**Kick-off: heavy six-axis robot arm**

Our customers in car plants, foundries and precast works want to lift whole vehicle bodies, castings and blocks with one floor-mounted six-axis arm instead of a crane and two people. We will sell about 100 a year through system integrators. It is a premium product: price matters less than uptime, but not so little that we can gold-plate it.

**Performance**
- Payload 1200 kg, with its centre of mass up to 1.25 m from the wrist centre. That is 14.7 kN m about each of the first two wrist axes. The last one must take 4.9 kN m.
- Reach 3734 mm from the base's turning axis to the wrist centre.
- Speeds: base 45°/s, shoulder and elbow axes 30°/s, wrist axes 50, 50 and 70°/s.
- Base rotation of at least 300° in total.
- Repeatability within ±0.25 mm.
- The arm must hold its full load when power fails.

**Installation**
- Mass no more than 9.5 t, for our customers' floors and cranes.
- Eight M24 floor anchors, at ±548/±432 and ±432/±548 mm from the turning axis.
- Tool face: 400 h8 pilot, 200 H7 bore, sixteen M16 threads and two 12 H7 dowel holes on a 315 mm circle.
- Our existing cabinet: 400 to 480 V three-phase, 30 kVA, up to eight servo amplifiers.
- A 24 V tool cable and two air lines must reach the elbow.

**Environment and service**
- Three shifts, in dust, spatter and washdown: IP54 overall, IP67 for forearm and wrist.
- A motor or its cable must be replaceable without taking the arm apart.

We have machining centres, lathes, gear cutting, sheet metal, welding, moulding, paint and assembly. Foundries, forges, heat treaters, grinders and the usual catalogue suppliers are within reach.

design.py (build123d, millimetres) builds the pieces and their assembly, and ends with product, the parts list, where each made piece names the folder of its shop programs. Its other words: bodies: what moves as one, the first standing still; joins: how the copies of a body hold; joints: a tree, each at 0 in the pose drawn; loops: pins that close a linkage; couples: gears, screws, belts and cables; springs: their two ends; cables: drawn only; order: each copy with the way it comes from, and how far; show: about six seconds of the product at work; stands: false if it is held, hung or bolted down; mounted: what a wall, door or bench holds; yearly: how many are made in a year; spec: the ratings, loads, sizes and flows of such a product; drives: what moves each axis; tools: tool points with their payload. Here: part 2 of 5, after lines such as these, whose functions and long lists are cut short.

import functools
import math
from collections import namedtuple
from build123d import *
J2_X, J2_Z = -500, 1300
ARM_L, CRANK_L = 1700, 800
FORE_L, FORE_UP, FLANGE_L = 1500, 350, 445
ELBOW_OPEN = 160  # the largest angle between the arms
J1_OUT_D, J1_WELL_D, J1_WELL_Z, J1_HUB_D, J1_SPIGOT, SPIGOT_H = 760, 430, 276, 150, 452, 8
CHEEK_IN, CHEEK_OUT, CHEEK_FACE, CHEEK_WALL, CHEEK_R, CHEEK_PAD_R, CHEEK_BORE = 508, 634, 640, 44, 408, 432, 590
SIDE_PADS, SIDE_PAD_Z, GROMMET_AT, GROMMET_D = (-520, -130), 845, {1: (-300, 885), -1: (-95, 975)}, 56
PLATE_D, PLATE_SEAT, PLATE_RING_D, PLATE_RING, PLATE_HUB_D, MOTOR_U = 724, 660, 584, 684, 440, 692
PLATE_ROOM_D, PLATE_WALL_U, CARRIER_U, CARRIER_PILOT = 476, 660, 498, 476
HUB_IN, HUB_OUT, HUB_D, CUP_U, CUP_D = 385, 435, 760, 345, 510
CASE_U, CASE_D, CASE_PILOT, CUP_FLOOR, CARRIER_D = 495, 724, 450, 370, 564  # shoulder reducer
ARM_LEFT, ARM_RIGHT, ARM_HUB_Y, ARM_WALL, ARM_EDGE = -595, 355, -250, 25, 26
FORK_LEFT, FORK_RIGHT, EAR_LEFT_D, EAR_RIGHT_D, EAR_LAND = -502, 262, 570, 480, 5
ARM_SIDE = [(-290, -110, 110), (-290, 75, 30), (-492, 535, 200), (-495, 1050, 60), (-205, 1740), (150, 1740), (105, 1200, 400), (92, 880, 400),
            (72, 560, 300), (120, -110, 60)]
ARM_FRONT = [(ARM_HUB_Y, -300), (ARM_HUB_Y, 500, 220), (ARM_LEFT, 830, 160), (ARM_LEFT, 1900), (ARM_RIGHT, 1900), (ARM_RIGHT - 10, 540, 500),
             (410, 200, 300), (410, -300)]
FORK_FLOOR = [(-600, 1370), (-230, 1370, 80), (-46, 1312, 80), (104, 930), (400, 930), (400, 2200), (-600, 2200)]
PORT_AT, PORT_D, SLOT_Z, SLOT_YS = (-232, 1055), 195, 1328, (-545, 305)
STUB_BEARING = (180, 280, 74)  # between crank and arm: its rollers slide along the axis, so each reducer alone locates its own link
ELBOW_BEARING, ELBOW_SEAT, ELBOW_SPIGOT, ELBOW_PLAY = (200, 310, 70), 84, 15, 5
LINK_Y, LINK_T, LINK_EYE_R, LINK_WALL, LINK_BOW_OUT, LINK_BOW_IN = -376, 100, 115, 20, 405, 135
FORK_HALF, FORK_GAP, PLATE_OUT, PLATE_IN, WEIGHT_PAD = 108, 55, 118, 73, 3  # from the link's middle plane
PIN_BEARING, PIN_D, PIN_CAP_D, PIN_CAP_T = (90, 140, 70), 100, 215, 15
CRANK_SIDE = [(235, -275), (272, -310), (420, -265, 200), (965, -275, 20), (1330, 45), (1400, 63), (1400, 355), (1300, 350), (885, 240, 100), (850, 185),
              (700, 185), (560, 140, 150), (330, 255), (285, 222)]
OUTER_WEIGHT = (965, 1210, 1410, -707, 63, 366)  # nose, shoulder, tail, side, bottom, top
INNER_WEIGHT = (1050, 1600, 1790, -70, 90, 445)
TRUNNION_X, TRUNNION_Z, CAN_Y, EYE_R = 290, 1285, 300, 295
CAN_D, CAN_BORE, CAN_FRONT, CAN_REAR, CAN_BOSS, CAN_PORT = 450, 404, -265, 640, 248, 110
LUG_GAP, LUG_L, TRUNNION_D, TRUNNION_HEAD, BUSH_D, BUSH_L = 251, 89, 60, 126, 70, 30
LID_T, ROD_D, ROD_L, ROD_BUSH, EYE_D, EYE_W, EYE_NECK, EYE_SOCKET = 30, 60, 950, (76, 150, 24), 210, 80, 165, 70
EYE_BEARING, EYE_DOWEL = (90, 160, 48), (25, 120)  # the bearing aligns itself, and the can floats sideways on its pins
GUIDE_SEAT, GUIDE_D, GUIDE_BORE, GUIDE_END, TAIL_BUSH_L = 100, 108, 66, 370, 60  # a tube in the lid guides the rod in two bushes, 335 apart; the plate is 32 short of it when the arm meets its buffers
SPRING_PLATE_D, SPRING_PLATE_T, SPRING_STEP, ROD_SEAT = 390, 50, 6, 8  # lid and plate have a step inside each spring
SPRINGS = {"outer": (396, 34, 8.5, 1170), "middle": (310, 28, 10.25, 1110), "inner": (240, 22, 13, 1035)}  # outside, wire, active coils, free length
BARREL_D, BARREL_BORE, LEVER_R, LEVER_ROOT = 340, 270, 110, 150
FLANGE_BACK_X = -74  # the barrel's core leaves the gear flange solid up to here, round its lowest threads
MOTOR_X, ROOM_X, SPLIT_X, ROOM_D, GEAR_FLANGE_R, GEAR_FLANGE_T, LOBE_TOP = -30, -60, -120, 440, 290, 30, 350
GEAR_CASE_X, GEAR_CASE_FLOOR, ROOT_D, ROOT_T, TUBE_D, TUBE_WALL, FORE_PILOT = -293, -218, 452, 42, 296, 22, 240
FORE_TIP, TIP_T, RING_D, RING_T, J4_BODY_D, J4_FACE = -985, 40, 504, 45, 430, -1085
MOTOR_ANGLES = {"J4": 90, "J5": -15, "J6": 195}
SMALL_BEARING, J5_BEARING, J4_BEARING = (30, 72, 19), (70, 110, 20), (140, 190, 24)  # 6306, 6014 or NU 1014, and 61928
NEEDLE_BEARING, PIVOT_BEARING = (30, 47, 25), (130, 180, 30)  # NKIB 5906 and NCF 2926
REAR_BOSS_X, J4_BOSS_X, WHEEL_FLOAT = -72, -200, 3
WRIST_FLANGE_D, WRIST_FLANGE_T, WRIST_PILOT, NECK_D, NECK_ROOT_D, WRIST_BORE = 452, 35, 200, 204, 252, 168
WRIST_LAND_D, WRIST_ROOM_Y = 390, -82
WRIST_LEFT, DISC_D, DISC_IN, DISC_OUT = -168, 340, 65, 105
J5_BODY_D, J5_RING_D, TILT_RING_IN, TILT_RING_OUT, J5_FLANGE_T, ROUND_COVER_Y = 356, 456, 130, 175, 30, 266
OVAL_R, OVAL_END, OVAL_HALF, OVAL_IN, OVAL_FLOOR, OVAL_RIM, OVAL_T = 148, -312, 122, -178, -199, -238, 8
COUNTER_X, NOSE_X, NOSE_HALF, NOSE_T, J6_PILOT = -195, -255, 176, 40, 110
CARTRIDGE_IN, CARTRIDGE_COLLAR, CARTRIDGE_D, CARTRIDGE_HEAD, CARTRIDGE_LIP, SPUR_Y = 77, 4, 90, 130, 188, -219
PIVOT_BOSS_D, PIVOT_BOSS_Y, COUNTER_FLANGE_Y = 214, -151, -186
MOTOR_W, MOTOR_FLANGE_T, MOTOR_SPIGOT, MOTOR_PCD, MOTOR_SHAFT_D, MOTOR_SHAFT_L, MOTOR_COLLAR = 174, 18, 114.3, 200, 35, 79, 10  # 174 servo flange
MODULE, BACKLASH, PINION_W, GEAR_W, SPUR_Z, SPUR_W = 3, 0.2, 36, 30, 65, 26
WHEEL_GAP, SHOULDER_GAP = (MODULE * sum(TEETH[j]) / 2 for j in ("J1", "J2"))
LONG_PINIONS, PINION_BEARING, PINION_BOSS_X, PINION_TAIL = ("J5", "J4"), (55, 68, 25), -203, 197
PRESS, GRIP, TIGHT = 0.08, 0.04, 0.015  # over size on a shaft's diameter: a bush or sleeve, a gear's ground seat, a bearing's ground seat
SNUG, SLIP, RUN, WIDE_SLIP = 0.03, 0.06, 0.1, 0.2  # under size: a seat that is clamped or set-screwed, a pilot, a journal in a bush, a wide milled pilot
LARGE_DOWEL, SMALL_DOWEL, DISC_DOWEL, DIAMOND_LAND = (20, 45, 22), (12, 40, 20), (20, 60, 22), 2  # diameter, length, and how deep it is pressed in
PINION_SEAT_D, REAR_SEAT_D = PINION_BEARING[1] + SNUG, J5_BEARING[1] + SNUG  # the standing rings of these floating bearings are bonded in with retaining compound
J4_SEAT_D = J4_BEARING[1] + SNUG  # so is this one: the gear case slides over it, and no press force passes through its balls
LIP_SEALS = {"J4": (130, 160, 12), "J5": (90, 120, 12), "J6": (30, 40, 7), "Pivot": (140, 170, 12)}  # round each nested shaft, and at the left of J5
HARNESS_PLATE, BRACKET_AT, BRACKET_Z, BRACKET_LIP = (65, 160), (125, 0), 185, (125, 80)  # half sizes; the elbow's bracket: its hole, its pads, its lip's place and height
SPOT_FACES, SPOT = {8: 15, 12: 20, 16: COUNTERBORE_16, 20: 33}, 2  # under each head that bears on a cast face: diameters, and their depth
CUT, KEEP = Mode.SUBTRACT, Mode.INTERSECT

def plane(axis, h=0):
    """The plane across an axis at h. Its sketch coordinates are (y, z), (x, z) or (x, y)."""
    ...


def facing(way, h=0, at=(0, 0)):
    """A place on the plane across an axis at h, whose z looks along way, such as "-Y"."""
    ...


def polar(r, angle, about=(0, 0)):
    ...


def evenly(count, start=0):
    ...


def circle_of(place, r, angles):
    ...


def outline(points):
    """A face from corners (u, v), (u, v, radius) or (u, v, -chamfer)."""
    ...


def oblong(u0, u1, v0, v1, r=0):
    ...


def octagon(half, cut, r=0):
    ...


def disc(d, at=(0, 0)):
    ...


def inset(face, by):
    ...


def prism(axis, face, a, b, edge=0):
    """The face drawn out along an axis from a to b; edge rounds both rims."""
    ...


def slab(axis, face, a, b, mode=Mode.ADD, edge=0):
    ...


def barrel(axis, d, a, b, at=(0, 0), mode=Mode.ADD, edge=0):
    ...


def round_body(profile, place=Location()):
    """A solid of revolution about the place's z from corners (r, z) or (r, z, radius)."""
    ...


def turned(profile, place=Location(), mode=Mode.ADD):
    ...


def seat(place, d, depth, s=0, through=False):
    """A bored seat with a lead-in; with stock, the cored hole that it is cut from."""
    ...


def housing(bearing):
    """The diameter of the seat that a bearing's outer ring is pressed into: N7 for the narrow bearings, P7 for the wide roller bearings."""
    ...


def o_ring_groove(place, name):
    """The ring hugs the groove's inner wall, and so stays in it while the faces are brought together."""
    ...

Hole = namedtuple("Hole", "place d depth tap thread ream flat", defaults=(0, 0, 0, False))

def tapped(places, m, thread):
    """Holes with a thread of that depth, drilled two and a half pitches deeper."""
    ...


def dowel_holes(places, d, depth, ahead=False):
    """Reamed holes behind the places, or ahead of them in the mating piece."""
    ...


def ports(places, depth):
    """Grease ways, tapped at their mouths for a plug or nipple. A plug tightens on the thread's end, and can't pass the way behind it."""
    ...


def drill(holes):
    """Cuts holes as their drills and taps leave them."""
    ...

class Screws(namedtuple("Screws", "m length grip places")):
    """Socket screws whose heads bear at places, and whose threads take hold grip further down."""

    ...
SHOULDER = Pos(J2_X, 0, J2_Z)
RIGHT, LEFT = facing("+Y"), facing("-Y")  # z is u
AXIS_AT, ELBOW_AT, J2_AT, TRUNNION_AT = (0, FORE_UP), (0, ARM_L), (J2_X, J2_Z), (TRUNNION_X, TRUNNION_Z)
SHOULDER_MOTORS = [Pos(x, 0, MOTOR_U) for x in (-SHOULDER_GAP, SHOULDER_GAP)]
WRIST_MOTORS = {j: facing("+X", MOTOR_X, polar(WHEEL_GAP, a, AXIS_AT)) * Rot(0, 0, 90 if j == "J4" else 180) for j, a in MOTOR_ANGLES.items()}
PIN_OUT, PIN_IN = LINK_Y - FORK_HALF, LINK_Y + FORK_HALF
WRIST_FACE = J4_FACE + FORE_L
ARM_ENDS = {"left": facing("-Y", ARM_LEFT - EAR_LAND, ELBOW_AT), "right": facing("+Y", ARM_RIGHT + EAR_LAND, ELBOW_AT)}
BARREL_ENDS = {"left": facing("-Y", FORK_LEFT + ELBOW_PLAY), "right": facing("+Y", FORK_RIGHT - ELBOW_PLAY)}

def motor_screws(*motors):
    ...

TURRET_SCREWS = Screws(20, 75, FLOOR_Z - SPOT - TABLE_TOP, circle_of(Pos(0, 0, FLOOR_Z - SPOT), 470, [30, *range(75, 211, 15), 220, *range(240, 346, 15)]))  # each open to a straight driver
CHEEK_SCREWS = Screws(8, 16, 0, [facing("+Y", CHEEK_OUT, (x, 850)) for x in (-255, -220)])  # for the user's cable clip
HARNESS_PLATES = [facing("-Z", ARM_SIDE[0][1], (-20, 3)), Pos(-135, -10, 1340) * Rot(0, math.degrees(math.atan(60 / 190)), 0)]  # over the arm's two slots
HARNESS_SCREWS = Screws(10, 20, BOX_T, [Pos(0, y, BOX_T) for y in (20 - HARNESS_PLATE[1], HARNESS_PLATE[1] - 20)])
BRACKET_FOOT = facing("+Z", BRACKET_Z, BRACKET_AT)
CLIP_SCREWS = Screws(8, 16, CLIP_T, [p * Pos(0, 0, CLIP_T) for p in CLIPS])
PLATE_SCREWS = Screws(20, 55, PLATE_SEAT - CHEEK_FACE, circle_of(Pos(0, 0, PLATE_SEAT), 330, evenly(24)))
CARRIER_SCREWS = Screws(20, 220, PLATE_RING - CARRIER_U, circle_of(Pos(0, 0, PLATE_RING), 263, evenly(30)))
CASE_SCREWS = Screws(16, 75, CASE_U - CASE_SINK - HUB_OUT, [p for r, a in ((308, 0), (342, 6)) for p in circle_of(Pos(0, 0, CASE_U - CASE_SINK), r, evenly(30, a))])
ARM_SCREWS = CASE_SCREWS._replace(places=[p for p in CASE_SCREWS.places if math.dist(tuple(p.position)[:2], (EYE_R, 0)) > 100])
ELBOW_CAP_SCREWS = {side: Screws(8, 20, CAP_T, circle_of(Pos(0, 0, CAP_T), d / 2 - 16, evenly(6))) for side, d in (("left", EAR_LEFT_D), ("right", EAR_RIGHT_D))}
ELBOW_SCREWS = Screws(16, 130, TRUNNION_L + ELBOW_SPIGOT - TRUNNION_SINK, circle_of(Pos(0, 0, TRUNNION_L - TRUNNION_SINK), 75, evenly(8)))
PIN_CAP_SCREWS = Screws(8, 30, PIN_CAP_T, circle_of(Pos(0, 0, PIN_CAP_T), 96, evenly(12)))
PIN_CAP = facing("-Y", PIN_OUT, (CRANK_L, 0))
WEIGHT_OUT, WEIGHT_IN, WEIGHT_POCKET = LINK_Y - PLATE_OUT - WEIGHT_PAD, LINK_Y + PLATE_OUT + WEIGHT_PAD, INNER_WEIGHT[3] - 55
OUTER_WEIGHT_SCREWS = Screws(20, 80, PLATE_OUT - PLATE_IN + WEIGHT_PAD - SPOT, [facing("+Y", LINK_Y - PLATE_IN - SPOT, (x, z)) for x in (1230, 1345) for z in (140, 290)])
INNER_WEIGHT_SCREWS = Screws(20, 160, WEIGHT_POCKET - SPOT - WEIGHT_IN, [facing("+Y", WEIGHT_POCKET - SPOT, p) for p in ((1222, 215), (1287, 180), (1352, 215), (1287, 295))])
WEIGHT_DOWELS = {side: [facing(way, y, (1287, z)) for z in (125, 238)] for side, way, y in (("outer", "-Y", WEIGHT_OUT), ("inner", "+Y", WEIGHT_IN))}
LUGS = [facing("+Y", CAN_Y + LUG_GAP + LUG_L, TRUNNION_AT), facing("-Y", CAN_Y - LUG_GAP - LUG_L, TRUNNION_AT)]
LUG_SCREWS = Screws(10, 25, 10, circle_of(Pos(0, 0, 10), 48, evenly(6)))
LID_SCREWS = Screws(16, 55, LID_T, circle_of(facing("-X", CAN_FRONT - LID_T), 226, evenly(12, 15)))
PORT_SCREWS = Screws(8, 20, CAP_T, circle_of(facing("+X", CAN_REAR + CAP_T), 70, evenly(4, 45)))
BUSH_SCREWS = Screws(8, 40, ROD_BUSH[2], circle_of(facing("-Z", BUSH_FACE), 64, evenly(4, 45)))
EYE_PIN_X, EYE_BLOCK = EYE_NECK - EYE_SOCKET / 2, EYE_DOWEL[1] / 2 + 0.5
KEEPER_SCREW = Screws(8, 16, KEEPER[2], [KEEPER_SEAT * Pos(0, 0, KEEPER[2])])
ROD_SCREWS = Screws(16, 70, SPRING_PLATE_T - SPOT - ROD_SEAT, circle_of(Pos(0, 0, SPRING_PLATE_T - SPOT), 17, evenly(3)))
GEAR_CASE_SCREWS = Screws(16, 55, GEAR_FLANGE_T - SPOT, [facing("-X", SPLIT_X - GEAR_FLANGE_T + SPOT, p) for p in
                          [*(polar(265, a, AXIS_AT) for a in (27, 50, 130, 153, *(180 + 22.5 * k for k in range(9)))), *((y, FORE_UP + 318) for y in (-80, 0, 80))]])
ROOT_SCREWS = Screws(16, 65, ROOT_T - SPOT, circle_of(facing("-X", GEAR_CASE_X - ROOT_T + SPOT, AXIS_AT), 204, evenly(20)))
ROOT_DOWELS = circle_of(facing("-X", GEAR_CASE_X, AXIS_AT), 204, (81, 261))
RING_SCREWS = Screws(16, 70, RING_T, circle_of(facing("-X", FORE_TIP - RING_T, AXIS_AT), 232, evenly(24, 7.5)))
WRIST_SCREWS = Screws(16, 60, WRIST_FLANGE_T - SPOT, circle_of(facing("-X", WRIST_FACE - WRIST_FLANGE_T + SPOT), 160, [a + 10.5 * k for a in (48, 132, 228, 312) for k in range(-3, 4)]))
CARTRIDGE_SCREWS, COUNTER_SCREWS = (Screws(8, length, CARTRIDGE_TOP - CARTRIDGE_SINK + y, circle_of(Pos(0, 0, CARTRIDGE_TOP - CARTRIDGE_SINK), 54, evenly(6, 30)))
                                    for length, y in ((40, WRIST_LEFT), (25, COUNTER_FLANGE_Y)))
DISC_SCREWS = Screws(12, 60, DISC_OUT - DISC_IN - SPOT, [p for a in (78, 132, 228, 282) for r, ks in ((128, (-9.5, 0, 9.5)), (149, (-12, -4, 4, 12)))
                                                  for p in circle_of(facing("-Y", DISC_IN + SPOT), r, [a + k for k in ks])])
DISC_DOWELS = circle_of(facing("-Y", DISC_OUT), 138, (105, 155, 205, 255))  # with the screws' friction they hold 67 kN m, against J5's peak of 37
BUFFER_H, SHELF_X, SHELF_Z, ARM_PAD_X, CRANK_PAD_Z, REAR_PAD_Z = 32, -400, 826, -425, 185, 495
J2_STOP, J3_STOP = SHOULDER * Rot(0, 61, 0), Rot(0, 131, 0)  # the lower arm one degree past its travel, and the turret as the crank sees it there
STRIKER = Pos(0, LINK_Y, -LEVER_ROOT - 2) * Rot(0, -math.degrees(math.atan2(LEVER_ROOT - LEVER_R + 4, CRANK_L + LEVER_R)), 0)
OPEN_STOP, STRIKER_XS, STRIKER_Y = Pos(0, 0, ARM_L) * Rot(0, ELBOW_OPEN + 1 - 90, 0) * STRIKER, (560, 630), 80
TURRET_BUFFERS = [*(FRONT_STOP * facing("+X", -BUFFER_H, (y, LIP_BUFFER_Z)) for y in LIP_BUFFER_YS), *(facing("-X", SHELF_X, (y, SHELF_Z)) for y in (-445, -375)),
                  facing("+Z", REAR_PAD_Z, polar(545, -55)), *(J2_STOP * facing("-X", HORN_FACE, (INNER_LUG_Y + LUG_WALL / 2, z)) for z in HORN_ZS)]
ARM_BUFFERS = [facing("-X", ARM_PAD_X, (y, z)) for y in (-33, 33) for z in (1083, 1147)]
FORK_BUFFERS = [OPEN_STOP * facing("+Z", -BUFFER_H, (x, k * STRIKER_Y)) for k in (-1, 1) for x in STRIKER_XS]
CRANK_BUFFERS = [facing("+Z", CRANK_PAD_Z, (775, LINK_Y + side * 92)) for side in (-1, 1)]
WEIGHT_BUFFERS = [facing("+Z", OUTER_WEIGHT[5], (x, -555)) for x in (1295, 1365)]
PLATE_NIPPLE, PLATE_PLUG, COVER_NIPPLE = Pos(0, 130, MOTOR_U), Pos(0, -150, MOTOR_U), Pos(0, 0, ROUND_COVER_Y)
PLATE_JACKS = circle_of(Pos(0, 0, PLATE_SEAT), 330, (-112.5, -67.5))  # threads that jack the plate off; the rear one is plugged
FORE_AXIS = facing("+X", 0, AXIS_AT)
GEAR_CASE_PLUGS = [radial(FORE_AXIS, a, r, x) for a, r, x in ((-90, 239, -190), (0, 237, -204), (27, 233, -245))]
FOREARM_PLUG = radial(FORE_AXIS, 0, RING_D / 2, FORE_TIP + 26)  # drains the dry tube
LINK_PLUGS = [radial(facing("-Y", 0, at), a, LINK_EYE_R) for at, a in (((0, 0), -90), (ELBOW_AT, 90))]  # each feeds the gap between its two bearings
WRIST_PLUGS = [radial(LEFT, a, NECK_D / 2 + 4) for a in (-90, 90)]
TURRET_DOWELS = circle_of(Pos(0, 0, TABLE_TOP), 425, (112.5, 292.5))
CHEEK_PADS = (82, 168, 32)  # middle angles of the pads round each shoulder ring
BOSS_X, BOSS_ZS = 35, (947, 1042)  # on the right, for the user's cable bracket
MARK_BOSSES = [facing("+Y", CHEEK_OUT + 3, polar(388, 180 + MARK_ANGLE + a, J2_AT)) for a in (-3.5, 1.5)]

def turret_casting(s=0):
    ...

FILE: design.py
def cheek_holes(side):
    face = SHOULDER * side * Pos(0, 0, CHEEK_FACE)
    way, u = ("+Y", CHEEK_FACE) if side == RIGHT else ("-Y", -CHEEK_FACE)
    ring = [facing(way, u, polar(402, a + b, J2_AT)) for a in CHEEK_PADS for b in (-10.5, -3.5, 3.5, 10.5)]
    pads = [facing(way, u, (x + i, SIDE_PAD_Z + j)) for x in SIDE_PADS for i in (-42, 0, 42) for j in (-38, 38)]
    return [*PLATE_SCREWS.moved(face * Pos(0, 0, -CHEEK_FACE)).taps(56), *tapped(ring, 12, 20), *tapped(pads, 16, 22)]


TURRET_HOLES = [*cheek_holes(RIGHT), *cheek_holes(LEFT), *TURRET_SCREWS.seats(), *TURRET_SCREWS.clearance_from_below(), *tapped(TURRET_BUFFERS, 12, 20), *CHEEK_SCREWS.taps(),
                *tapped([facing("+Y", CHEEK_OUT + 4, (BOSS_X, z)) for z in BOSS_ZS], 12, 18),
                *tapped([*(facing("-Y", -580, (x, 488)) for x in (5, 59)), *(facing("+Y", 587, (x, 600)) for x in (-235, -181))], 10, 16),
                *(h for lug in LUGS for h in LUG_SCREWS.moved(lug).taps()), *dowel_holes(TURRET_DOWELS, LARGE_DOWEL[0], 28, True), *CLIP_SCREWS.taps(), *tapped(MARK_BOSSES, 6, 10)]


def make_turret():
    with BuildPart() as turret:
        add(turret_casting())
        drill(TURRET_HOLES)
    return turret.part


BEARING_U = PLATE_WALL_U - 6  # the boss for the input shaft's bearing
DRIVE_BEARING_U = BEARING_U + 2


@functools.cache
def plate_casting(s=0):
    with BuildPart() as plate:
        spigot, pilot, lip = CHEEK_BORE / 2 + (s or -WIDE_SLIP / 2), CARRIER_PILOT / 2 + (s or -SLIP / 2), CARRIER_U - SPIGOT_H
        relief = DRIVE_BEARING_U + SMALL_BEARING[2] + 4  # the bearing stands on its outer ring alone
        turned([(0, relief), (29, relief), (29, BEARING_U - s), (55, BEARING_U - s), (55, PLATE_WALL_U), (PLATE_ROOM_D / 2, PLATE_WALL_U, 12), (PLATE_ROOM_D / 2, lip + 45),
                (PLATE_ROOM_D / 2 - 12, lip + 25), (PLATE_ROOM_D / 2 - 12, lip), (pilot, lip, 0 if s else -1), (pilot, CARRIER_U - s),
                (CHEEK_BORE / 2 - 8, CARRIER_U - s), (CHEEK_BORE / 2 - 5, CHEEK_FACE - 20), (spigot, CHEEK_FACE - 20), (spigot, CHEEK_FACE - s),
                (PLATE_D / 2, CHEEK_FACE - s), (PLATE_D / 2, PLATE_SEAT + s), (PLATE_RING_D / 2 + 2, PLATE_SEAT + s), (PLATE_RING_D / 2 + 2, PLATE_RING + s),
                (PLATE_HUB_D / 2 + 4, PLATE_RING + s), (PLATE_HUB_D / 2 + 4, MOTOR_U + s), (0, MOTOR_U + s)])
        for motor in SHOULDER_MOTORS:
            seat(motor, MOTOR_SPIGOT, MOTOR_U - PLATE_WALL_U, s, True)
        seat(facing("-Z", BEARING_U), housing(SMALL_BEARING), SMALL_BEARING[2] + 2, s)
    return plate.part


PLATE_HOLES = [*PLATE_SCREWS.clearance(), *CARRIER_SCREWS.clearance(), *motor_screws(*SHOULDER_MOTORS).taps(), *ports([PLATE_NIPPLE, PLATE_PLUG], 40),
               *tapped(PLATE_JACKS, 10, PLATE_SEAT - CHEEK_FACE + 3), *tapped(circle_of(Pos(0, 0, MOTOR_U), 204, (60, 73, 269, 282)), 8, 12)]


def make_motor_plate():
    with BuildPart() as plate:
        add(plate_casting())
        drill(PLATE_HOLES)
    return plate.part


# ======================================================================== Lower arm, crank, weights and link

def drive_hub(side, s):
    """The flange that a shoulder reducer's case is screwed to, and the cup that takes its body."""
    turned([(0, CUP_U), (CUP_D / 2 - 4, CUP_U, 18), (CUP_D / 2 + 4, HUB_IN, 8), (HUB_D / 2, HUB_IN, 8), (HUB_D / 2, HUB_OUT + s), (0, HUB_OUT + s)], side)


def hub_seat(side, s):
    seat(side * Pos(0, 0, HUB_OUT), CASE_PILOT, HUB_OUT - CUP_FLOOR, s)


def arm_box(less=0):
    """The arm's box: its side outline cut by its front outline, with the four long edges rounded."""
    side, front = outline(ARM_SIDE), outline(ARM_FRONT)
    if less:
        side, front = inset(side, less), inset(front, less)
    box = (prism("Y", side, -700, 500) & prism("X", front, -600, 300)).solid()
    long = [e for e in box.edges() if max(abs((e @ t).X - (e @ 0).X) + abs((e @ t).Z - (e @ 0).Z) for t in (0.5, 1)) > 1e-3
            and abs((e @ 0).Z - (e @ 1).Z) > 1e-3 or abs((e @ 0).Y - (e @ 1).Y) < 1e-3 and (e @ 0).Z < 0]
    return box if less else box.fillet(ARM_EDGE, long)


def scoop(more=0):
    """The hollow in the arm's front that the J4 ring folds into."""
    return round_body([(0, -200), (300 + more, -200), (300 + more, 300 + more, 20), (150, 400 + more), (0, 400 + more)], Pos(-783, -12, 762) * Rot(0, 21, 0))


def front_edge(z, inward=0):
    """A point on the front of the fork."""
    (x0, z0, _), (x1, z1) = ARM_SIDE[3:5]
    return (x0 + (x1 - x0) * (z - z0) / (z1 - z0) + inward, z)


EYE_BOSS_Y, EYE_HEAD = CAN_Y + EYE_W / 2 + 5, (112, 10)
STUB_Y, STUB_SEAT = ARM_HUB_Y - 4, STUB_BEARING[1] - TIGHT  # K7
# Three wide washers hold each ring of the stub bearing against its shoulder: the outer in the arm, the inner on the crank
STUB_END, STUB_WASHER = STUB_Y + STUB_BEARING[2], (13, 37, 3)
STUB_SCREWS = [Screws(12, 25, STUB_WASHER[2], [facing(side, y, polar(r, a)) for a in evenly(3, 60)])
               for side, y, r in (("-Y", STUB_Y - STUB_WASHER[2], 153), ("+Y", STUB_END + STUB_WASHER[2], 77))]
ARM_BOSSES = [*circle_of(facing("+Y", ARM_RIGHT + 2, (-36, 1237)), 65, evenly(4, 23)),  # for the user's cable brackets
              *(facing("+Y", y, (x, z)) for x, y, z in ((-204, 383, 379), (-265, 391, 330), (19, 366, 469)))]


@functools.cache
def arm_casting(s=0):
    with BuildPart() as arm:
        add(arm_box())
        gap = outline(FORK_FLOOR)
        valley = outline([(-600, -230), (-600, 205), (-480, 205), (ARM_PAD_X + 6, 95, 30), (ARM_PAD_X + 6, -110, 30), (-480, -230)])
        add([scoop(), prism("Y", gap, FORK_LEFT, FORK_RIGHT), prism("Z", valley, 1000, 1400)], mode=CUT)
        room = arm_box(ARM_WALL) - [scoop(ARM_WALL), prism("Y", inset(gap, -ARM_WALL), FORK_LEFT - ARM_WALL, FORK_RIGHT + ARM_WALL),
                                    prism("Z", inset(valley, -ARM_WALL), 1000 - ARM_WALL, 1400), prism("Y", disc(EAR_LEFT_D - 30, ELBOW_AT), -700, 0),
                                    prism("Y", disc(EAR_RIGHT_D - 20, ELBOW_AT), 0, 500)]
        add(room, mode=CUT)
        slab("X", oblong(-72, 72, 1045, 1185, 30), ARM_PAD_X, ARM_PAD_X + 38)
        for k in (-1, 1):
            add(prism("Z", oblong(STRIKER_XS[0] - 34, STRIKER_XS[1] + 34, k * STRIKER_Y - 34, k * STRIKER_Y + 34, 20), -BUFFER_H - 36, -BUFFER_H).moved(OPEN_STOP))
        # Ports, lifting slots and the harness's ways
        barrel("Y", PORT_D, -700, 500, PORT_AT, CUT)
        for y in SLOT_YS:
            slab("X", oblong(y - 18, y + 18, SLOT_Z - 70, SLOT_Z + 70, 17), -460, -310, CUT)
        slab("Z", oblong(-350, 70, -95, 100, 35), -200, -20, CUT)
        slab("Z", oblong(-250, -70, -130, 110, 40), 1250, 1420, CUT)
        # Shoulder: drive flange on the right, bearing boss on the left
        drive_hub(RIGHT, s)
        slab("Y", outline([polar(HUB_D / 2 - 12, 136), (*polar(HUB_D / 2 + 30, 158), 4), polar(HUB_D / 2 - 12, 165)]), HUB_IN + 10, HUB_OUT - 4)  # carries the zero mark
        barrel("Y", 170, EYE_BOSS_Y, HUB_IN + 10, (EYE_R, 0))
        hub_seat(RIGHT, s)
        seat(facing("+Y", HUB_OUT, (EYE_R, 0)), PIN_D, HUB_OUT - EYE_BOSS_Y, s, True)
        seat(facing("+Y", HUB_OUT, (EYE_R, 0)), EYE_HEAD[0] + 2, EYE_HEAD[1], s)
        barrel("Y", STUB_BEARING[1] + 70, STUB_Y - s, STUB_Y + 94)
        barrel("Y", STUB_BEARING[1] - 30, STUB_Y - 10, STUB_Y + 100, mode=CUT)
        seat(facing("-Y", STUB_Y), STUB_SEAT, STUB_BEARING[2], s)
        add([round_body([(0, 0), (16, 0, -1.5), (19, -18), (0, -18)], p) for p in ARM_BOSSES])
        slab("Y", oblong(70, 122, 1140, 1205, 12), ARM_LEFT + 4, ARM_LEFT + 44, edge=4)  # the lug for the transport stay
        for d, foot, angle, inner, outer in ((EAR_LEFT_D, 1440, 186, FORK_LEFT, ARM_LEFT + ARM_EDGE), (EAR_RIGHT_D, 1520, 177, GEAR_FLANGE_R + 4, ARM_RIGHT - ARM_EDGE - 3)):
            slab("Y", outline([front_edge(foot - 45, 1), (*front_edge(foot), 120), polar(d / 2 - 1, angle, ELBOW_AT), front_edge(ARM_L - 100, 20)]), inner, outer)  # blends the ear into the front
        # Ears: rim, hub and floor round a hollow that the cap covers
        for side, d in (("left", EAR_LEFT_D), ("right", EAR_RIGHT_D)):
            place, deep = ARM_ENDS[side], FORK_LEFT - ARM_LEFT + EAR_LAND
            turned([(0, s), (d / 2, s), (d / 2, -deep - 0.5, 12), (0, -deep - 0.5)], place)
            turned([(ELBOW_BEARING[1] / 2 + 32, s + 1), (d / 2 - 32, s + 1), (d / 2 - 34, -deep + 26, 8), (ELBOW_BEARING[1] / 2 + 34, -deep + 26, 8)], place, CUT)
            turned([(0, 0), (ELBOW_BEARING[1] / 2 - 18, 0), (ELBOW_BEARING[1] / 2 - 18, -deep - 2), (0, -deep - 2)], place, CUT)
            seat(place, housing(ELBOW_BEARING), ELBOW_SEAT, s)
    return arm.part

ARM_HOLES = [*ARM_SCREWS.moved(RIGHT).taps(HUB_OUT - HUB_IN + 5), *tapped(ARM_BUFFERS + FORK_BUFFERS, 12, 20), *tapped(ARM_BOSSES, 12, 14), *STUB_SCREWS[0].taps(),
             *(h for k in ARM_ENDS for h in ELBOW_CAP_SCREWS[k].moved(ARM_ENDS[k]).taps()), *(h for p in HARNESS_PLATES for h in HARNESS_SCREWS.moved(p).taps(ARM_WALL + 3))]


def make_lower_arm():
    with BuildPart() as arm:
        add(arm_casting())
        drill(ARM_HOLES)
    return arm.part


def pin_bores(s):
    """The two bores of a fork for a link pin."""
    seat(PIN_CAP, PIN_D, FORK_HALF - FORK_GAP, s, True)
    seat(facing("+Y", PIN_IN, (CRANK_L, 0)), PIN_D, FORK_HALF - FORK_GAP, s, True)


STUB_D, STUB_COLLAR = STUB_BEARING[0] + 2 * TIGHT, 206  # m6
WEIGHT_FACE = oblong(1195, 1380, 105, 325, 15)  # on which crank and weights meet


@functools.cache
def crank_casting(s=0):
    with BuildPart() as crank:
        slab("Y", outline(CRANK_SIDE), LINK_Y - PLATE_OUT, LINK_Y + PLATE_OUT, edge=8)
        slot = outline([(300, -232), (940, -232), (940, -400), (1500, -400), (1500, 500), (300, 500)]) - disc(2 * 415)
        slab("Y", slot, LINK_Y - PLATE_IN, LINK_Y + PLATE_IN, CUT)
        dent = outline([(460, -45, 20), (595, -45, 40), (715, -160, 25), (685, -220, 20), (460, -220, 20)])  # in the outer plate, under the pin
        slab("Y", dent, LINK_Y - PLATE_OUT - 1, LINK_Y - PLATE_OUT + 12, CUT)
        face = SHELF_X - BUFFER_H - J2_X  # the dog that meets the shelf's buffers
        add(prism("Y", outline([(face, -340), (face, -492, 6), (face - 58, -492, 20), (face - 88, -340)]), -475, -345, 6).moved(J3_STOP))
        barrel("Y", CASE_D + 50, -600, -HUB_OUT + 2, mode=CUT)
        barrel("Y", CASE_D + 6, -HUB_OUT, 0, mode=CUT)
        drive_hub(LEFT, s)
        # Room for the link beyond the elbow's open stop, and in the inner plate for the lower arm at its closed one
        link = prism("Y", link_outline(), -PLATE_IN, PLATE_IN).moved(Pos(CRANK_L, LINK_Y, 0) * Rot(0, 90 - ELBOW_OPEN - 3.3, 0))
        add(link & prism("Y", disc(2 * 430), -600, 0), mode=CUT)
        slab("Y", outline([(360, 280), (428, 82, 30), (700, CRANK_PAD_Z), (700, 280)]), LINK_Y + PLATE_IN - 1, LINK_Y + PLATE_OUT + 1, CUT)
        stub = STUB_D / 2 + s
        turned([(0, -CUP_U - 5), (STUB_COLLAR / 2 + 12, -CUP_U - 5), (STUB_COLLAR / 2, STUB_Y + s), (stub, STUB_Y + s), (stub, STUB_END, 0 if s else -1), (0, STUB_END)], RIGHT)
        turned([(0, -CUP_U), (58, -CUP_U, 20), (58, STUB_END + 1), (0, STUB_END + 1)], RIGHT, CUT)
        hub_seat(LEFT, s)
        for k in (-1, 1):
            barrel("Y", 230, LINK_Y + k * FORK_GAP, LINK_Y + k * (PLATE_IN + 5), (CRANK_L, 0))
            slab("Y", WEIGHT_FACE, LINK_Y + k * (PLATE_OUT - 5), LINK_Y + k * (PLATE_OUT + WEIGHT_PAD + s))
        seat(facing("-Y", LINK_Y - PLATE_OUT, (CRANK_L, 0)), PIN_CAP_D + 21, PLATE_OUT - FORK_HALF, s)
        seat(facing("+Y", LINK_Y + PLATE_OUT, (CRANK_L, 0)), PIN_D + 30, PLATE_OUT - FORK_HALF, s)
        pin_bores(s)
    return crank.part


CRANK_HOLES = [*CASE_SCREWS.moved(LEFT).taps(HUB_OUT - HUB_IN + 5), *PIN_CAP_SCREWS.moved(PIN_CAP).taps(), *tapped(CRANK_BUFFERS, 12, 20), *STUB_SCREWS[1].taps(),
               *OUTER_WEIGHT_SCREWS.seats(WEIGHT_IN - LINK_Y + PLATE_IN + SPOT), *OUTER_WEIGHT_SCREWS.clearance_from_below(), *INNER_WEIGHT_SCREWS.taps(),
               *dowel_holes([*WEIGHT_DOWELS["outer"], *WEIGHT_DOWELS["inner"]], LARGE_DOWEL[0], 25)]


def make_crank():
    with BuildPart() as crank:
        add(crank_casting())
        drill(CRANK_HOLES)
    return crank.part


@functools.cache
def outer_weight_casting(s=0):
    nose, shoulder, tail, side, low, top = OUTER_WEIGHT
    with BuildPart() as weight:
        slab("Z", outline([(nose - 11, WEIGHT_OUT - 2), (nose - 11, WEIGHT_OUT - 10), (shoulder, side, 20), (tail + 1, side, 15), (tail + 1, WEIGHT_OUT - 2)]), low - 1, top + 1)
        slab("Y", outline([(nose - 10, low, 22), (tail, low, 22), (tail, top, 22), (shoulder + 30, top, 60), (nose - 10, 240, 22)]), side - 1, WEIGHT_OUT + 10, KEEP)
        slab("Y", WEIGHT_FACE, WEIGHT_OUT - 5, WEIGHT_OUT + s)
        slab("Z", oblong(1200, 1345, -650, -590, 20), low - 1, top - 90, CUT)  # cored so that it freezes sound
    return weight.part


OUTER_WEIGHT_HOLES = [*OUTER_WEIGHT_SCREWS.taps(), *tapped(WEIGHT_BUFFERS, 12, 20), *dowel_holes(WEIGHT_DOWELS["outer"], LARGE_DOWEL[0], 28, True)]


def make_outer_weight():
    with BuildPart() as weight:
        add(outer_weight_casting())
        drill(OUTER_WEIGHT_HOLES)
    return weight.part


@functools.cache
def inner_weight_casting(s=0):
    nose, shoulder, tail, side, low, top = INNER_WEIGHT
    with BuildPart() as weight:
        slab("Y", outline([(nose, low, 15), (tail, low + 10, 15), (tail, top - 20, 15), (shoulder - 150, top + 20, 15), (nose, 300, 15)]), WEIGHT_IN + 2, side)
        slab("Z", outline([(nose - 1, WEIGHT_IN - 10), (tail + 1, WEIGHT_IN - 10), (tail + 1, side - 45), (shoulder, side + 1), (nose - 1, side + 1)]), 0, 500, KEEP)
        slab("Y", outline([(1130, 150, 25), (1540, 150, 25), (1540, 385, 25), (1440, 395, 25), (1130, 275, 25)]), WEIGHT_POCKET, side + 2, CUT)
        slab("Y", WEIGHT_FACE, WEIGHT_IN - s, WEIGHT_IN + 5)
    return weight.part


INNER_WEIGHT_HOLES = [*INNER_WEIGHT_SCREWS.seats(), *INNER_WEIGHT_SCREWS.clearance(), *dowel_holes(WEIGHT_DOWELS["inner"], LARGE_DOWEL[0], 28, True)]


def make_inner_weight():
    with BuildPart() as weight:
        add(inner_weight_casting())
        drill(INNER_WEIGHT_HOLES)
    return weight.part


def link_outline():
    top, r = (0, ARM_L), LINK_EYE_R
    a, b, c, d = polar(r, -32), polar(r, 32, top), polar(r, 215, top), polar(r, 145)
    return Face(Wire([Edge.make_three_point_arc(a, (LINK_BOW_OUT, ARM_L / 2), b), Edge.make_three_point_arc(b, polar(r, 120, top), c),
                      Edge.make_three_point_arc(c, (LINK_BOW_IN, ARM_L / 2), d), Edge.make_three_point_arc(d, polar(r, 240), a)]))


LINK_SEAT, LINK_LIP_D = LINK_T / 2 + PIN_BEARING[2] / 2, 126
LINK_BOSSES = [(205, ARM_L / 2 + z) for z in (-200, 200)]  # for lifting eyes


@functools.cache
def link_casting(s=0):
    with BuildPart() as link:
        slab("Y", link_outline(), -LINK_T / 2 + 2, LINK_T / 2 - 2, edge=10)
        room = (inset(link_outline(), LINK_WALL) - [disc(2 * LINK_EYE_R + 6), disc(2 * LINK_EYE_R + 6, ELBOW_AT)]).faces().sort_by(SortBy.AREA)[-1]
        slab("Y", room, -LINK_T / 2 + LINK_WALL, LINK_T / 2 - LINK_WALL, CUT)
        for z in (400, 850, 1300):  # core prints in the rear edge
            slab("X", oblong(-22, 22, z - 60, z + 60, 20), 230, 450, CUT)
        for at in LINK_BOSSES:
            barrel("Y", 38, -LINK_T / 2 - 2, -LINK_T / 2 + 8, at, edge=3)
        for at in ((0, 0), ELBOW_AT):
            barrel("Y", 2 * LINK_EYE_R - 30, -LINK_T / 2 - s, LINK_T / 2, at)
            barrel("Y", LINK_LIP_D, -LINK_T, LINK_T, at, CUT)
            seat(facing("-Y", -LINK_T / 2, at), housing(PIN_BEARING), LINK_SEAT, s)
    return link.part


LINK_HOLES = [*tapped([facing("-Y", -LINK_T / 2 - 2, at) for at in LINK_BOSSES], 12, 27), *ports(LINK_PLUGS, LINK_EYE_R - PIN_BEARING[1] / 2 + 1)]


def make_link():
    with BuildPart() as link:
        add(link_casting())
        drill(LINK_HOLES)
    return link.part


# ======================================================================== Balancer castings

@functools.cache
def can_casting(s=0):
    r, inside = CAN_D / 2, CAN_BORE / 2
    with BuildPart() as can:
        turned([(inside - s, CAN_FRONT - s, 0 if s else -1), (r + 22, CAN_FRONT - s), (r + 22, CAN_FRONT + 40, 6), (r, CAN_FRONT + 60, 30), (r, CAN_REAR - 5, 28), (90, CAN_REAR - 5),
                (90, CAN_REAR + s), (CAN_PORT / 2, CAN_REAR + s), (CAN_PORT / 2, CAN_REAR - 28), (inside + 4, CAN_REAR - 28, 14), (inside + 4, CAN_FRONT + 20),
                (inside - s, CAN_FRONT + 20)], facing("+X"))
        for way in "+-":
            boss = facing(way + "Y", int(way + "1") * CAN_BOSS)
            add(round_body([(0, s), (62, s), (70, -50), (0, -50)], boss) - prism("X", disc(CAN_BORE + 6), -100, 100))
            seat(boss, BUSH_D, BUSH_L, s)
    return can.part


CAN_HOLES = [*LID_SCREWS.taps(), *PORT_SCREWS.taps()]


def make_balancer_can():
    with BuildPart() as can:
        add(can_casting())
        drill(CAN_HOLES)
    return can.part


LID_HUB, LID_SEAT, LID_SPIGOT = 50, 72, 8


def spring_steps(z, way):
    """The corners of the steps that centre the springs, inward from the outer spring's seat at z."""
    radii = [outside / 2 - wire - 2 for outside, wire, *_ in SPRINGS.values()]
    return [(r, z + way * SPRING_STEP * (k + up)) for k, r in enumerate(radii) for up in (0, 1)]


@functools.cache
def lid_casting(s=0):
    """Its z runs into the can, from the can's mouth."""
    pilot, (first, *steps) = CAN_BORE / 2 + (s or -WIDE_SLIP / 2), spring_steps(LID_SPIGOT, 1)
    with BuildPart() as lid:
        turned([(0, -LID_T - s), (CAN_D / 2 + 22, -LID_T - s), (CAN_D / 2 + 22, s), (pilot, s), (pilot, LID_SPIGOT + s), (first[0], LID_SPIGOT + s), *steps,
                (78, steps[-1][1], 8), (75, LID_HUB + s), (0, LID_HUB + s)])
        seat(Pos(0, 0, LID_HUB), GUIDE_SEAT, LID_HUB + LID_T, s, True)
    return lid.part


LID = facing("+X", CAN_FRONT)
LID_HOLES = [*LID_SCREWS.moved(LID.inverse()).clearance(), *BUSH_SCREWS.taps()]


def make_balancer_lid():
    with BuildPart() as lid:
        add(lid_casting())
        drill(LID_HOLES)
    return lid.part


PLATE_STEPS = len(SPRINGS) * SPRING_STEP


@functools.cache
def spring_plate_casting(s=0):
    *steps, (hub, _) = spring_steps(PLATE_STEPS, -1)
    with BuildPart() as plate:
        turned([(0, SPRING_PLATE_T), (SPRING_PLATE_D / 2, SPRING_PLATE_T, 5), (SPRING_PLATE_D / 2, PLATE_STEPS), *steps, (hub, -s), (0, -s)])
        seat(facing("-Z"), ROD_D, ROD_SEAT, s)
    return plate.part


SPRING_PLATE_HOLES = [*ROD_SCREWS.seats(), *ROD_SCREWS.clearance()]


def make_spring_plate():
    with BuildPart() as plate:
        add(spring_plate_casting())
        drill(SPRING_PLATE_HOLES)
    return plate.part


EYE_SEAT, EYE_LIP_D = EYE_W / 2 + EYE_BEARING[2] / 2, 144
EYE_NECK_FACE = oblong(-EYE_W / 2, EYE_W / 2, -EYE_BLOCK - 14, EYE_BLOCK, 12)


@functools.cache
def eye_casting(s=0):
    with BuildPart() as eye:
        barrel("Y", EYE_D, -EYE_W / 2, EYE_W / 2)
        slab("X", EYE_NECK_FACE, 0, EYE_NECK + s)
        barrel("Y", EYE_LIP_D, -EYE_W, EYE_W, mode=CUT)
        seat(facing("+Y", EYE_W / 2), housing(EYE_BEARING), EYE_SEAT, s)
        seat(facing("+X", EYE_NECK), ROD_D, EYE_SOCKET, s)
    return eye.part


EYE_HOLES = [*dowel_holes([Pos(EYE_PIN_X, 0, EYE_BLOCK)], EYE_DOWEL[0], EYE_DOWEL[1] + 1), *KEEPER_SCREW.taps()]


def make_rod_eye():
    with BuildPart() as eye:
        add(eye_casting())
        drill(EYE_HOLES)
    return eye.part


# ======================================================================== Elbow housing, gear case and forearm

GEAR_LOBE = outline([polar(GEAR_FLANGE_R, 38, AXIS_AT), (112, FORE_UP + LOBE_TOP, 25), (-112, FORE_UP + LOBE_TOP, 25), polar(GEAR_FLANGE_R, 142, AXIS_AT)])
MOTOR_PAD = octagon(MOTOR_W / 2 + 3, 12)


def gear_flange():
    """The outline on which the elbow housing and the gear case meet: round, with a lobe over the top motor."""
    return (disc(2 * GEAR_FLANGE_R, AXIS_AT) + GEAR_LOBE).face()


ELBOW_PADS = [facing("-Y", -358, (10, 362)), facing("+Y", GEAR_FLANGE_R, (10, 345))]  # for the user's brackets
GEAR_DOWELS = [facing("-X", SPLIT_X, polar(265, a, AXIS_AT)) for a in (13, 167)]


@functools.cache
def elbow_casting(s=0):
    left, right = FORK_LEFT + ELBOW_PLAY, FORK_RIGHT - ELBOW_PLAY
    with BuildPart() as elbow:
        barrel("Y", BARREL_D, left + 6, right - 6, edge=10)
        lever = outline([(0, -LEVER_ROOT), (CRANK_L + LEVER_R, -LEVER_R + 4, LEVER_R - 8), (CRANK_L + LEVER_R, LEVER_R - 4, LEVER_R - 8), (0, LEVER_ROOT)])
        slab("Y", lever, PIN_OUT + 4, PIN_IN - 4, edge=10)
        slab("Y", outline([(190, -200), (1000, -200), (1000, 200), (680, 200), (660, 80, 20), (190, 108, 20)]), LINK_Y - FORK_GAP - 8, LINK_Y + FORK_GAP + 8, CUT)
        for k, d in ((-1, PIN_CAP_D + 3), (1, PIN_D + 40)):
            add(prism("Z", oblong(STRIKER_XS[0] - 28, STRIKER_XS[1] + 28, k * STRIKER_Y - 25, k * STRIKER_Y + 25, 6), 0, 20).moved(STRIKER))
            barrel("Y", 190, LINK_Y + k * FORK_GAP, LINK_Y + k * (FORK_GAP + 12), (CRANK_L, 0))
            barrel("Y", d, LINK_Y + k * (FORK_HALF - 12), LINK_Y + k * (FORK_HALF + s), (CRANK_L, 0))
        pin_bores(s)
        # A gusset runs from the top of the flange to the barrel's ends. On the left it is the front of a hollow shoulder, which stands on both plates of the lever
        top, wall = FORE_UP + LOBE_TOP - 8, PIN_IN - 2
        slab("X", outline([(-105, top), (left + 15, 170, 60), (left + 15, 60), (right - 12, 60), (right - 12, 230), (289, 270, 20), (289, 410, 80), (105, top)]), -92, -48, edge=8)
        front = outline([(-135, top - 47), (PIN_OUT + 7, 175, 60), (PIN_OUT + 7, 100), (wall, 100), (wall, 392, 40), (-135, top - 140)])
        side = outline([(-80, top), (-70, top), (150, 260, 300), (320, 125), (320, 90), (-80, 90)])
        add((prism("X", front, -70, 330) & prism("Y", side, -600, 0)) - prism("X", outline([(PIN_OUT + 45, 90), (wall - 40, 90), (wall - 40, 325, 8), (PIN_OUT + 45, 165, 20)]), -48, 330))
        rim = outline([(135, top - 52), (286, 408, 80), (286, 266, 8), (268, 266, 8), (268, 385, 40), (135, top - 110)])
        add(prism("X", rim, -70, 140) & prism("Y", outline([(-80, top), (-70, top), (100, 300), (100, 240), (-80, 240)]), 0, 600))
        add([prism("Z", oblong(-52, 52, -20, 20, 8), -deep, 0).moved(pad) for pad, deep in zip(ELBOW_PADS, (62, 12))])
        slab("X", oblong(-200, 200, -200, 200), SPLIT_X + 8, -200, CUT)
        slab("X", gear_flange(), SPLIT_X - s, SPLIT_X + 32)
        barrel("X", ROOM_D + 66, SPLIT_X + 10, MOTOR_X - 6, AXIS_AT)
        for motor in WRIST_MOTORS.values():
            add(prism("Z", MOTOR_PAD, -32, s).moved(motor))
        for p in HARNESS_SCREWS.moved(BRACKET_FOOT).places:  # pads for the tool bracket
            barrel("Z", 40, 60, BRACKET_Z, tuple(p.position)[:2])
        add(prism("Y", disc(BARREL_BORE), left + 55, right - 55)
            - [prism("X", disc(ROOM_D + 50, AXIS_AT), -200, MOTOR_X - 8), prism("X", gear_flange(), -200, FLANGE_BACK_X)], mode=CUT)
        relief = REAR_BOSS_X + J5_BEARING[2] + 4  # the bearing stands on its outer ring alone
        turned([(0, relief), (48, relief), (48, REAR_BOSS_X - s), (72, REAR_BOSS_X - s), (72, ROOM_X), (ROOM_D / 2, ROOM_X, 4), (ROOM_D / 2, SPLIT_X - 10), (0, SPLIT_X - 10)], FORE_AXIS, CUT)
        seat(facing("-X", REAR_BOSS_X, AXIS_AT), REAR_SEAT_D, J5_BEARING[2], s)
        for motor in WRIST_MOTORS.values():
            seat(motor, MOTOR_SPIGOT, MOTOR_X - ROOM_X, s, True)
            add(prism("Z", disc(MOTOR_SPIGOT + 8), ROOM_X - MOTOR_X - 12, ROOM_X - MOTOR_X).moved(motor), mode=CUT)
        slab("X", oblong(-165, 140, -220, 15, 25), -220, 125, CUT)  # the harness swings in this slot as the elbow opens
        slab("Z", oblong(60, 220, -90, 90, 30), 0, 190, CUT)  # the harness's way to the motors
        for end in BARREL_ENDS.values():
            turned([(0, s), (135, s), (135, -12), (0, -12)], end)
            turned([(0, 10), (45, 10), (45, -70), (0, -70)], end, CUT)
            seat(end, ELBOW_BEARING[0], ELBOW_SPIGOT, s)
    return elbow.part


ELBOW_HOLES = [*GEAR_CASE_SCREWS.taps(), *motor_screws(*WRIST_MOTORS.values()).taps(), *PIN_CAP_SCREWS.moved(PIN_CAP).taps(), *HARNESS_SCREWS.moved(BRACKET_FOOT).taps(),
               *(h for end in BARREL_ENDS.values() for h in ELBOW_SCREWS.moved(end).taps(45)), *dowel_holes(GEAR_DOWELS, SMALL_DOWEL[0], 22),
               *tapped([pad * Pos(x, 0) for pad in ELBOW_PADS for x in (-34, 0, 34)], 10, 14)]


def make_elbow_housing():
    with BuildPart() as elbow:
        add(elbow_casting())
        drill(ELBOW_HOLES)
    return elbow.part


J4_LIP_D, J4_SEAL_X, J4_SEAL_LIP, PINION_ROOM_D = 172, GEAR_CASE_X + 10, 148, 56
PINION_SEATS = [facing("+X", PINION_BOSS_X, polar(WHEEL_GAP, MOTOR_ANGLES[j], AXIS_AT)) for j in LONG_PINIONS]


@functools.cache
def gear_case_casting(s=0):
    axis, flange = FORE_AXIS, SPLIT_X - GEAR_FLANGE_T
    with BuildPart() as case:
        slab("X", gear_flange(), flange, SPLIT_X + s)
        turned([(0, flange + 5), (244, flange + 5), (ROOT_D / 2 + 2, GEAR_CASE_X + 12), (ROOT_D / 2, GEAR_CASE_X - s), (0, GEAR_CASE_X - s)], axis)
        lobe = prism("Y", outline([(flange + 5, 200), (flange + 5, 290), (flange - 25, 286, 20), (GEAR_CASE_X + 25, 232, 15), (GEAR_CASE_X + 25, 200)]), -55, 55, 8)
        add([lobe.moved(Pos(0, 0, FORE_UP))])
        for a in (-76.5, 76.5, -51.5, 51.5):
            add(prism("Y", outline([(flange + 5, 215), (flange + 5, 282), (flange - 60, 256, 15), (flange - 95, 215)]), -17, 17, 6).moved(Pos(0, 0, FORE_UP) * Rot(a, 0, 0)))
        for k in (-1, 1):  # a block on each side, and two ribs that converge underneath
            add(prism("Z", oblong(-240, -185, 205, 250, 6), -22, 22, 4).moved(Pos(0, 0, FORE_UP) * Rot(90 + k * 74, 0, 0)))
            rib = prism("Y", outline([(5, -215), (5, -268), (-40, -262, 20), (-128, -226), (-128, -205)]), -7, 7, 3)
            add(rib.moved(Pos(flange, k * 52, FORE_UP + 4) * Rot(0, 0, k * 17)))
        floor = GEAR_CASE_X + 40
        turned([(0, SPLIT_X + 10), (ROOM_D / 2, SPLIT_X + 10), (ROOM_D / 2 - 8, GEAR_CASE_FLOOR, 8), (182, GEAR_CASE_FLOOR, 8), (176, floor, 14), (116, floor, 6), (116, J4_BOSS_X + s),
                (J4_LIP_D / 2, J4_BOSS_X + s), (J4_LIP_D / 2, floor - 6), (J4_SEAL_LIP / 2, floor - 6), (J4_SEAL_LIP / 2, GEAR_CASE_X - 10), (0, GEAR_CASE_X - 10)], axis, CUT)
        for place in PINION_SEATS:
            turned([(0, 0), (56, 0), (58, floor - PINION_BOSS_X - 5), (0, floor - PINION_BOSS_X - 5)], place)
            turned([(0, 1), (PINION_ROOM_D / 2, 1), (PINION_ROOM_D / 2, floor + 1 - PINION_BOSS_X, 6), (0, floor + 1 - PINION_BOSS_X)], place, CUT)
            seat(place, PINION_SEAT_D, PINION_BEARING[2], s)
        seat(facing("+X", J4_BOSS_X, AXIS_AT), J4_SEAT_D, J4_BEARING[2], s)
        seat(facing("-X", J4_SEAL_X, AXIS_AT), *LIP_SEALS["J4"][1:], s)
        seat(facing("-X", GEAR_CASE_X, AXIS_AT), FORE_PILOT, 10, s)
    return case.part


GEAR_CASE_HOLES = [*GEAR_CASE_SCREWS.seats(), *GEAR_CASE_SCREWS.clearance_from_below(), *ROOT_SCREWS.taps(), *ports(GEAR_CASE_PLUGS[:2], 33), *ports(GEAR_CASE_PLUGS[2:], 62),
                   *dowel_holes(GEAR_DOWELS, SMALL_DOWEL[0], 22, True), *dowel_holes(ROOT_DOWELS, SMALL_DOWEL[0], 22)]
GEAR_CASE_FACES = {"Gear case": facing("+X", SPLIT_X, AXIS_AT), "Root": facing("-X", GEAR_CASE_X, AXIS_AT)}


def make_gear_case():
    with BuildPart() as case:
        add(gear_case_casting())
        for name, face in GEAR_CASE_FACES.items():
            o_ring_groove(face, name)
        drill(GEAR_CASE_HOLES)
    return case.part


FORE_PADS, FORE_PAD_Z, J4_PILOT, J4_PILOT_L, FORE_MOUTH = (-487, -677), FORE_UP + TUBE_D / 2 + 6, 380, 20, 344


@functools.cache
def forearm_casting(s=0):
    r, inside, root, tip = TUBE_D / 2, TUBE_D / 2 - TUBE_WALL, GEAR_CASE_X - ROOT_T, FORE_TIP + TIP_T
    pilot, axis = FORE_PILOT / 2 + (s or -WIDE_SLIP / 2), FORE_AXIS
    with BuildPart() as forearm:
        turned([(0, GEAR_CASE_X + 8), (pilot, GEAR_CASE_X + 8, 0 if s else -1), (pilot, GEAR_CASE_X + s), (ROOT_D / 2, GEAR_CASE_X + s), (ROOT_D / 2, root, 4), (186, root, 8),
                (r, root - 70, 110), (r, tip + 70, 90), (205, tip, 20), (RING_D / 2, tip, 8), (RING_D / 2, FORE_TIP - s), (0, FORE_TIP - s)], axis)
        for x in FORE_PADS:  # equipment pads
            extrude(plane("Z", FORE_PAD_Z) * oblong(x - 22, x + 22, -50, 50, 12), amount=30, dir=(0, 0, -1), taper=-3)
        turned([(0, FORE_TIP - 10), (FORE_MOUTH / 2, FORE_TIP - 10), (FORE_MOUTH / 2, tip - 8, 20), (inside, tip + 55, 90), (inside, root - 30, 30), (100, root, 10), (100, GEAR_CASE_X + 10),
                (0, GEAR_CASE_X + 10)], axis, CUT)
        seat(facing("-X", FORE_TIP, AXIS_AT), J4_PILOT, J4_PILOT_L, s)
    return forearm.part


FOREARM_HOLES = [*ROOT_SCREWS.seats(), *ROOT_SCREWS.clearance_from_below(), *RING_SCREWS.taps(), *dowel_holes(ROOT_DOWELS, SMALL_DOWEL[0], 24, True), *ports([FOREARM_PLUG], 84),
                 *tapped([facing("+Z", FORE_PAD_Z, (x, y)) for x in FORE_PADS for y in (-32, 32)], 12, 18)]


def make_forearm():
    with BuildPart() as forearm:
        add(forearm_casting())
        drill(FOREARM_HOLES)
    return forearm.part


# ======================================================================== Wrist castings

def neck(more=0):
    return [(0, 0), (NECK_D / 2 + more, 0), (NECK_D / 2 + more, 210, 300), (NECK_ROOT_D / 2 + more, WRIST_FACE - WRIST_FLANGE_T + 5), (0, WRIST_FACE - WRIST_FLANGE_T + 5)]

J5_PILOT, SEAL_SPIGOT, SEAL_SPIGOT_L = 190, 130 + PRESS, 21
BEVEL_ROOM_D, BEVEL_ROOM_L = WRIST_BORE + 8, 32  # bored round the bevel sleeve's flange


@functools.cache
def wrist_body_casting(s=0):
    flange = WRIST_FACE - WRIST_FLANGE_T
    with BuildPart() as body:
        turned(neck(), facing("+X"))
        turned([(0, flange), (186, flange, 10), (WRIST_FLANGE_D / 2, flange + 14, 8), (WRIST_FLANGE_D / 2, WRIST_FACE - 2),
                (WRIST_LAND_D / 2, WRIST_FACE - 2), (WRIST_LAND_D / 2, WRIST_FACE + s), (0, WRIST_FACE + s)], facing("+X"))
        spigot, root = SEAL_SPIGOT / 2 + s, WRIST_LEFT + SEAL_SPIGOT_L
        turned([(0, WRIST_LEFT - s), (spigot, WRIST_LEFT - s, 0 if s else -1), (spigot, root - s), (82, root - s), (90, -110, 60), (NECK_D / 2 + 4, -70, 60), (NECK_D / 2 + 4, DISC_IN, 6),
                (DISC_D / 2, DISC_IN, 5), (DISC_D / 2, DISC_OUT + s), (0, DISC_OUT + s)], RIGHT)
        turned([(0, WRIST_ROOM_Y), (WRIST_BORE / 2 + 2, WRIST_ROOM_Y, 30), (WRIST_BORE / 2 + 2, DISC_OUT + 10), (0, DISC_OUT + 10)], RIGHT, CUT)
        barrel("X", WRIST_BORE, 0, WRIST_FACE + 10, mode=CUT)
        seat(facing("-Y", WRIST_LEFT), CARTRIDGE_D, WRIST_ROOM_Y - WRIST_LEFT, s, True)
        seat(facing("+X", WRIST_FACE), WRIST_PILOT, 10, s)
        if not s:
            barrel("X", BEVEL_ROOM_D, WRIST_FACE - BEVEL_ROOM_L, WRIST_FACE, mode=CUT)
        seat(facing("+Y", DISC_OUT), J5_PILOT, 8, s)
    return body.part


WRIST_BODY_HOLES = [*WRIST_SCREWS.seats(), *WRIST_SCREWS.clearance_from_below(), *DISC_SCREWS.seats(), *DISC_SCREWS.clearance_from_below(), *ports(WRIST_PLUGS, 28),
                    *CARTRIDGE_SCREWS.moved(LEFT).taps(), *(Hole(p * Rot(180, 0, 0), DISC_DOWEL[0], DISC_OUT - DISC_IN + SPOT) for p in DISC_DOWELS)]


def make_wrist_body():
    with BuildPart() as body:
        add(wrist_body_casting())
        drill(WRIST_BODY_HOLES)
    return body.part


def oval(less=0):
    """The outline of the gear cheek and its cover."""
    r, end, half = OVAL_R - less, OVAL_END + less, OVAL_HALF - less
    top, low = polar(r, 95), polar(r, -95)
    corners = [top, (end + 55 - 0.6 * less, half), (end, half - 55 + 0.6 * less), (end, 55 - 0.6 * less - half), (end + 55 - 0.6 * less, -half), low]
    return Face(Wire([*(Edge.make_line(a, b) for a, b in zip(corners, corners[1:])), Edge.make_three_point_arc(low, (r, 0), top)]))


def spur_room(more=0):
    r = MODULE * (SPUR_Z + 2) / 2 + 2.5 + more
    return outline([(r + 12, -r - 10, r), (r + 12, r + 10, r), (COUNTER_X - r, r, r - 1), (COUNTER_X - r, -r, r - 1)])


COUNTER_SEAT, NOSE_FACE = 83, octagon(NOSE_HALF - 8, 10)
PIVOT_SHOULDER, PIVOT_SEAL_SEAT, PIVOT_LIP_D = OVAL_FLOOR + PIVOT_BEARING[2], LIP_SEALS["Pivot"][2] + 2, 152


@functools.cache
def tilt_casting(s=0):
    with BuildPart() as tilt:
        slab("X", outline([(OVAL_IN - 6, -NOSE_HALF, 22), (TILT_RING_OUT - 5, -NOSE_HALF, 22), (TILT_RING_OUT - 5, NOSE_HALF, 22), (OVAL_IN - 6, NOSE_HALF, 22)]), NOSE_X + 4, NOSE_X + NOSE_T)
        slab("X", NOSE_FACE, NOSE_X - s, NOSE_X + 10)
        slab("Y", outline([(NOSE_X + 10, -125), (COUNTER_X + 62, -38, 55), (COUNTER_X + 62, 38, 55), (NOSE_X + 10, 125)]), OVAL_IN - 4, 42)
        slab("Y", outline([(NOSE_X + 10, -NOSE_HALF + 4), (-40, -208), (-40, 208), (NOSE_X + 10, NOSE_HALF - 4)]), TILT_RING_IN + 2, TILT_RING_OUT - 8)
        barrel("Y", J5_RING_D, TILT_RING_IN, TILT_RING_OUT + s)
        slab("Y", oval(), OVAL_RIM - s, OVAL_IN)
        add([round_body(neck(5), Rot(0, a, 0) * facing("+X")) for a in (-121, 121)], mode=CUT)  # room for the neck at both ends of J5
        barrel("Y", PIVOT_BOSS_D, OVAL_IN - 8, PIVOT_BOSS_Y, edge=6)
        slab("Y", spur_room(-s), OVAL_RIM - 10, OVAL_FLOOR, CUT)
        barrel("Y", PIVOT_LIP_D, OVAL_RIM, 0, mode=CUT)
        seat(facing("-Y", OVAL_FLOOR), housing(PIVOT_BEARING), PIVOT_BEARING[2], s)
        seat(facing("-Y", PIVOT_SHOULDER), LIP_SEALS["Pivot"][1], PIVOT_SEAL_SEAT, s)
        turned([(0, COUNTER_FLANGE_Y + COUNTER_SEAT), (48, COUNTER_FLANGE_Y + COUNTER_SEAT), (48, 26, 12), (0, 26)], facing("+Y", 0, (COUNTER_X, 0)), CUT)
        barrel("X", 98, NOSE_X - 10, COUNTER_X - 10, mode=CUT)
        seat(facing("-Y", OVAL_FLOOR, (COUNTER_X, 0)), CARTRIDGE_HEAD + 2, COUNTER_FLANGE_Y - OVAL_FLOOR, s)
        seat(facing("-Y", COUNTER_FLANGE_Y, (COUNTER_X, 0)), CARTRIDGE_D, COUNTER_SEAT, s, True)
        seat(facing("-X", NOSE_X), J6_PILOT, 8, s)
        seat(facing("+Y", TILT_RING_OUT), J5_BODY_D, TILT_RING_OUT - TILT_RING_IN, s, True)
    return tilt.part
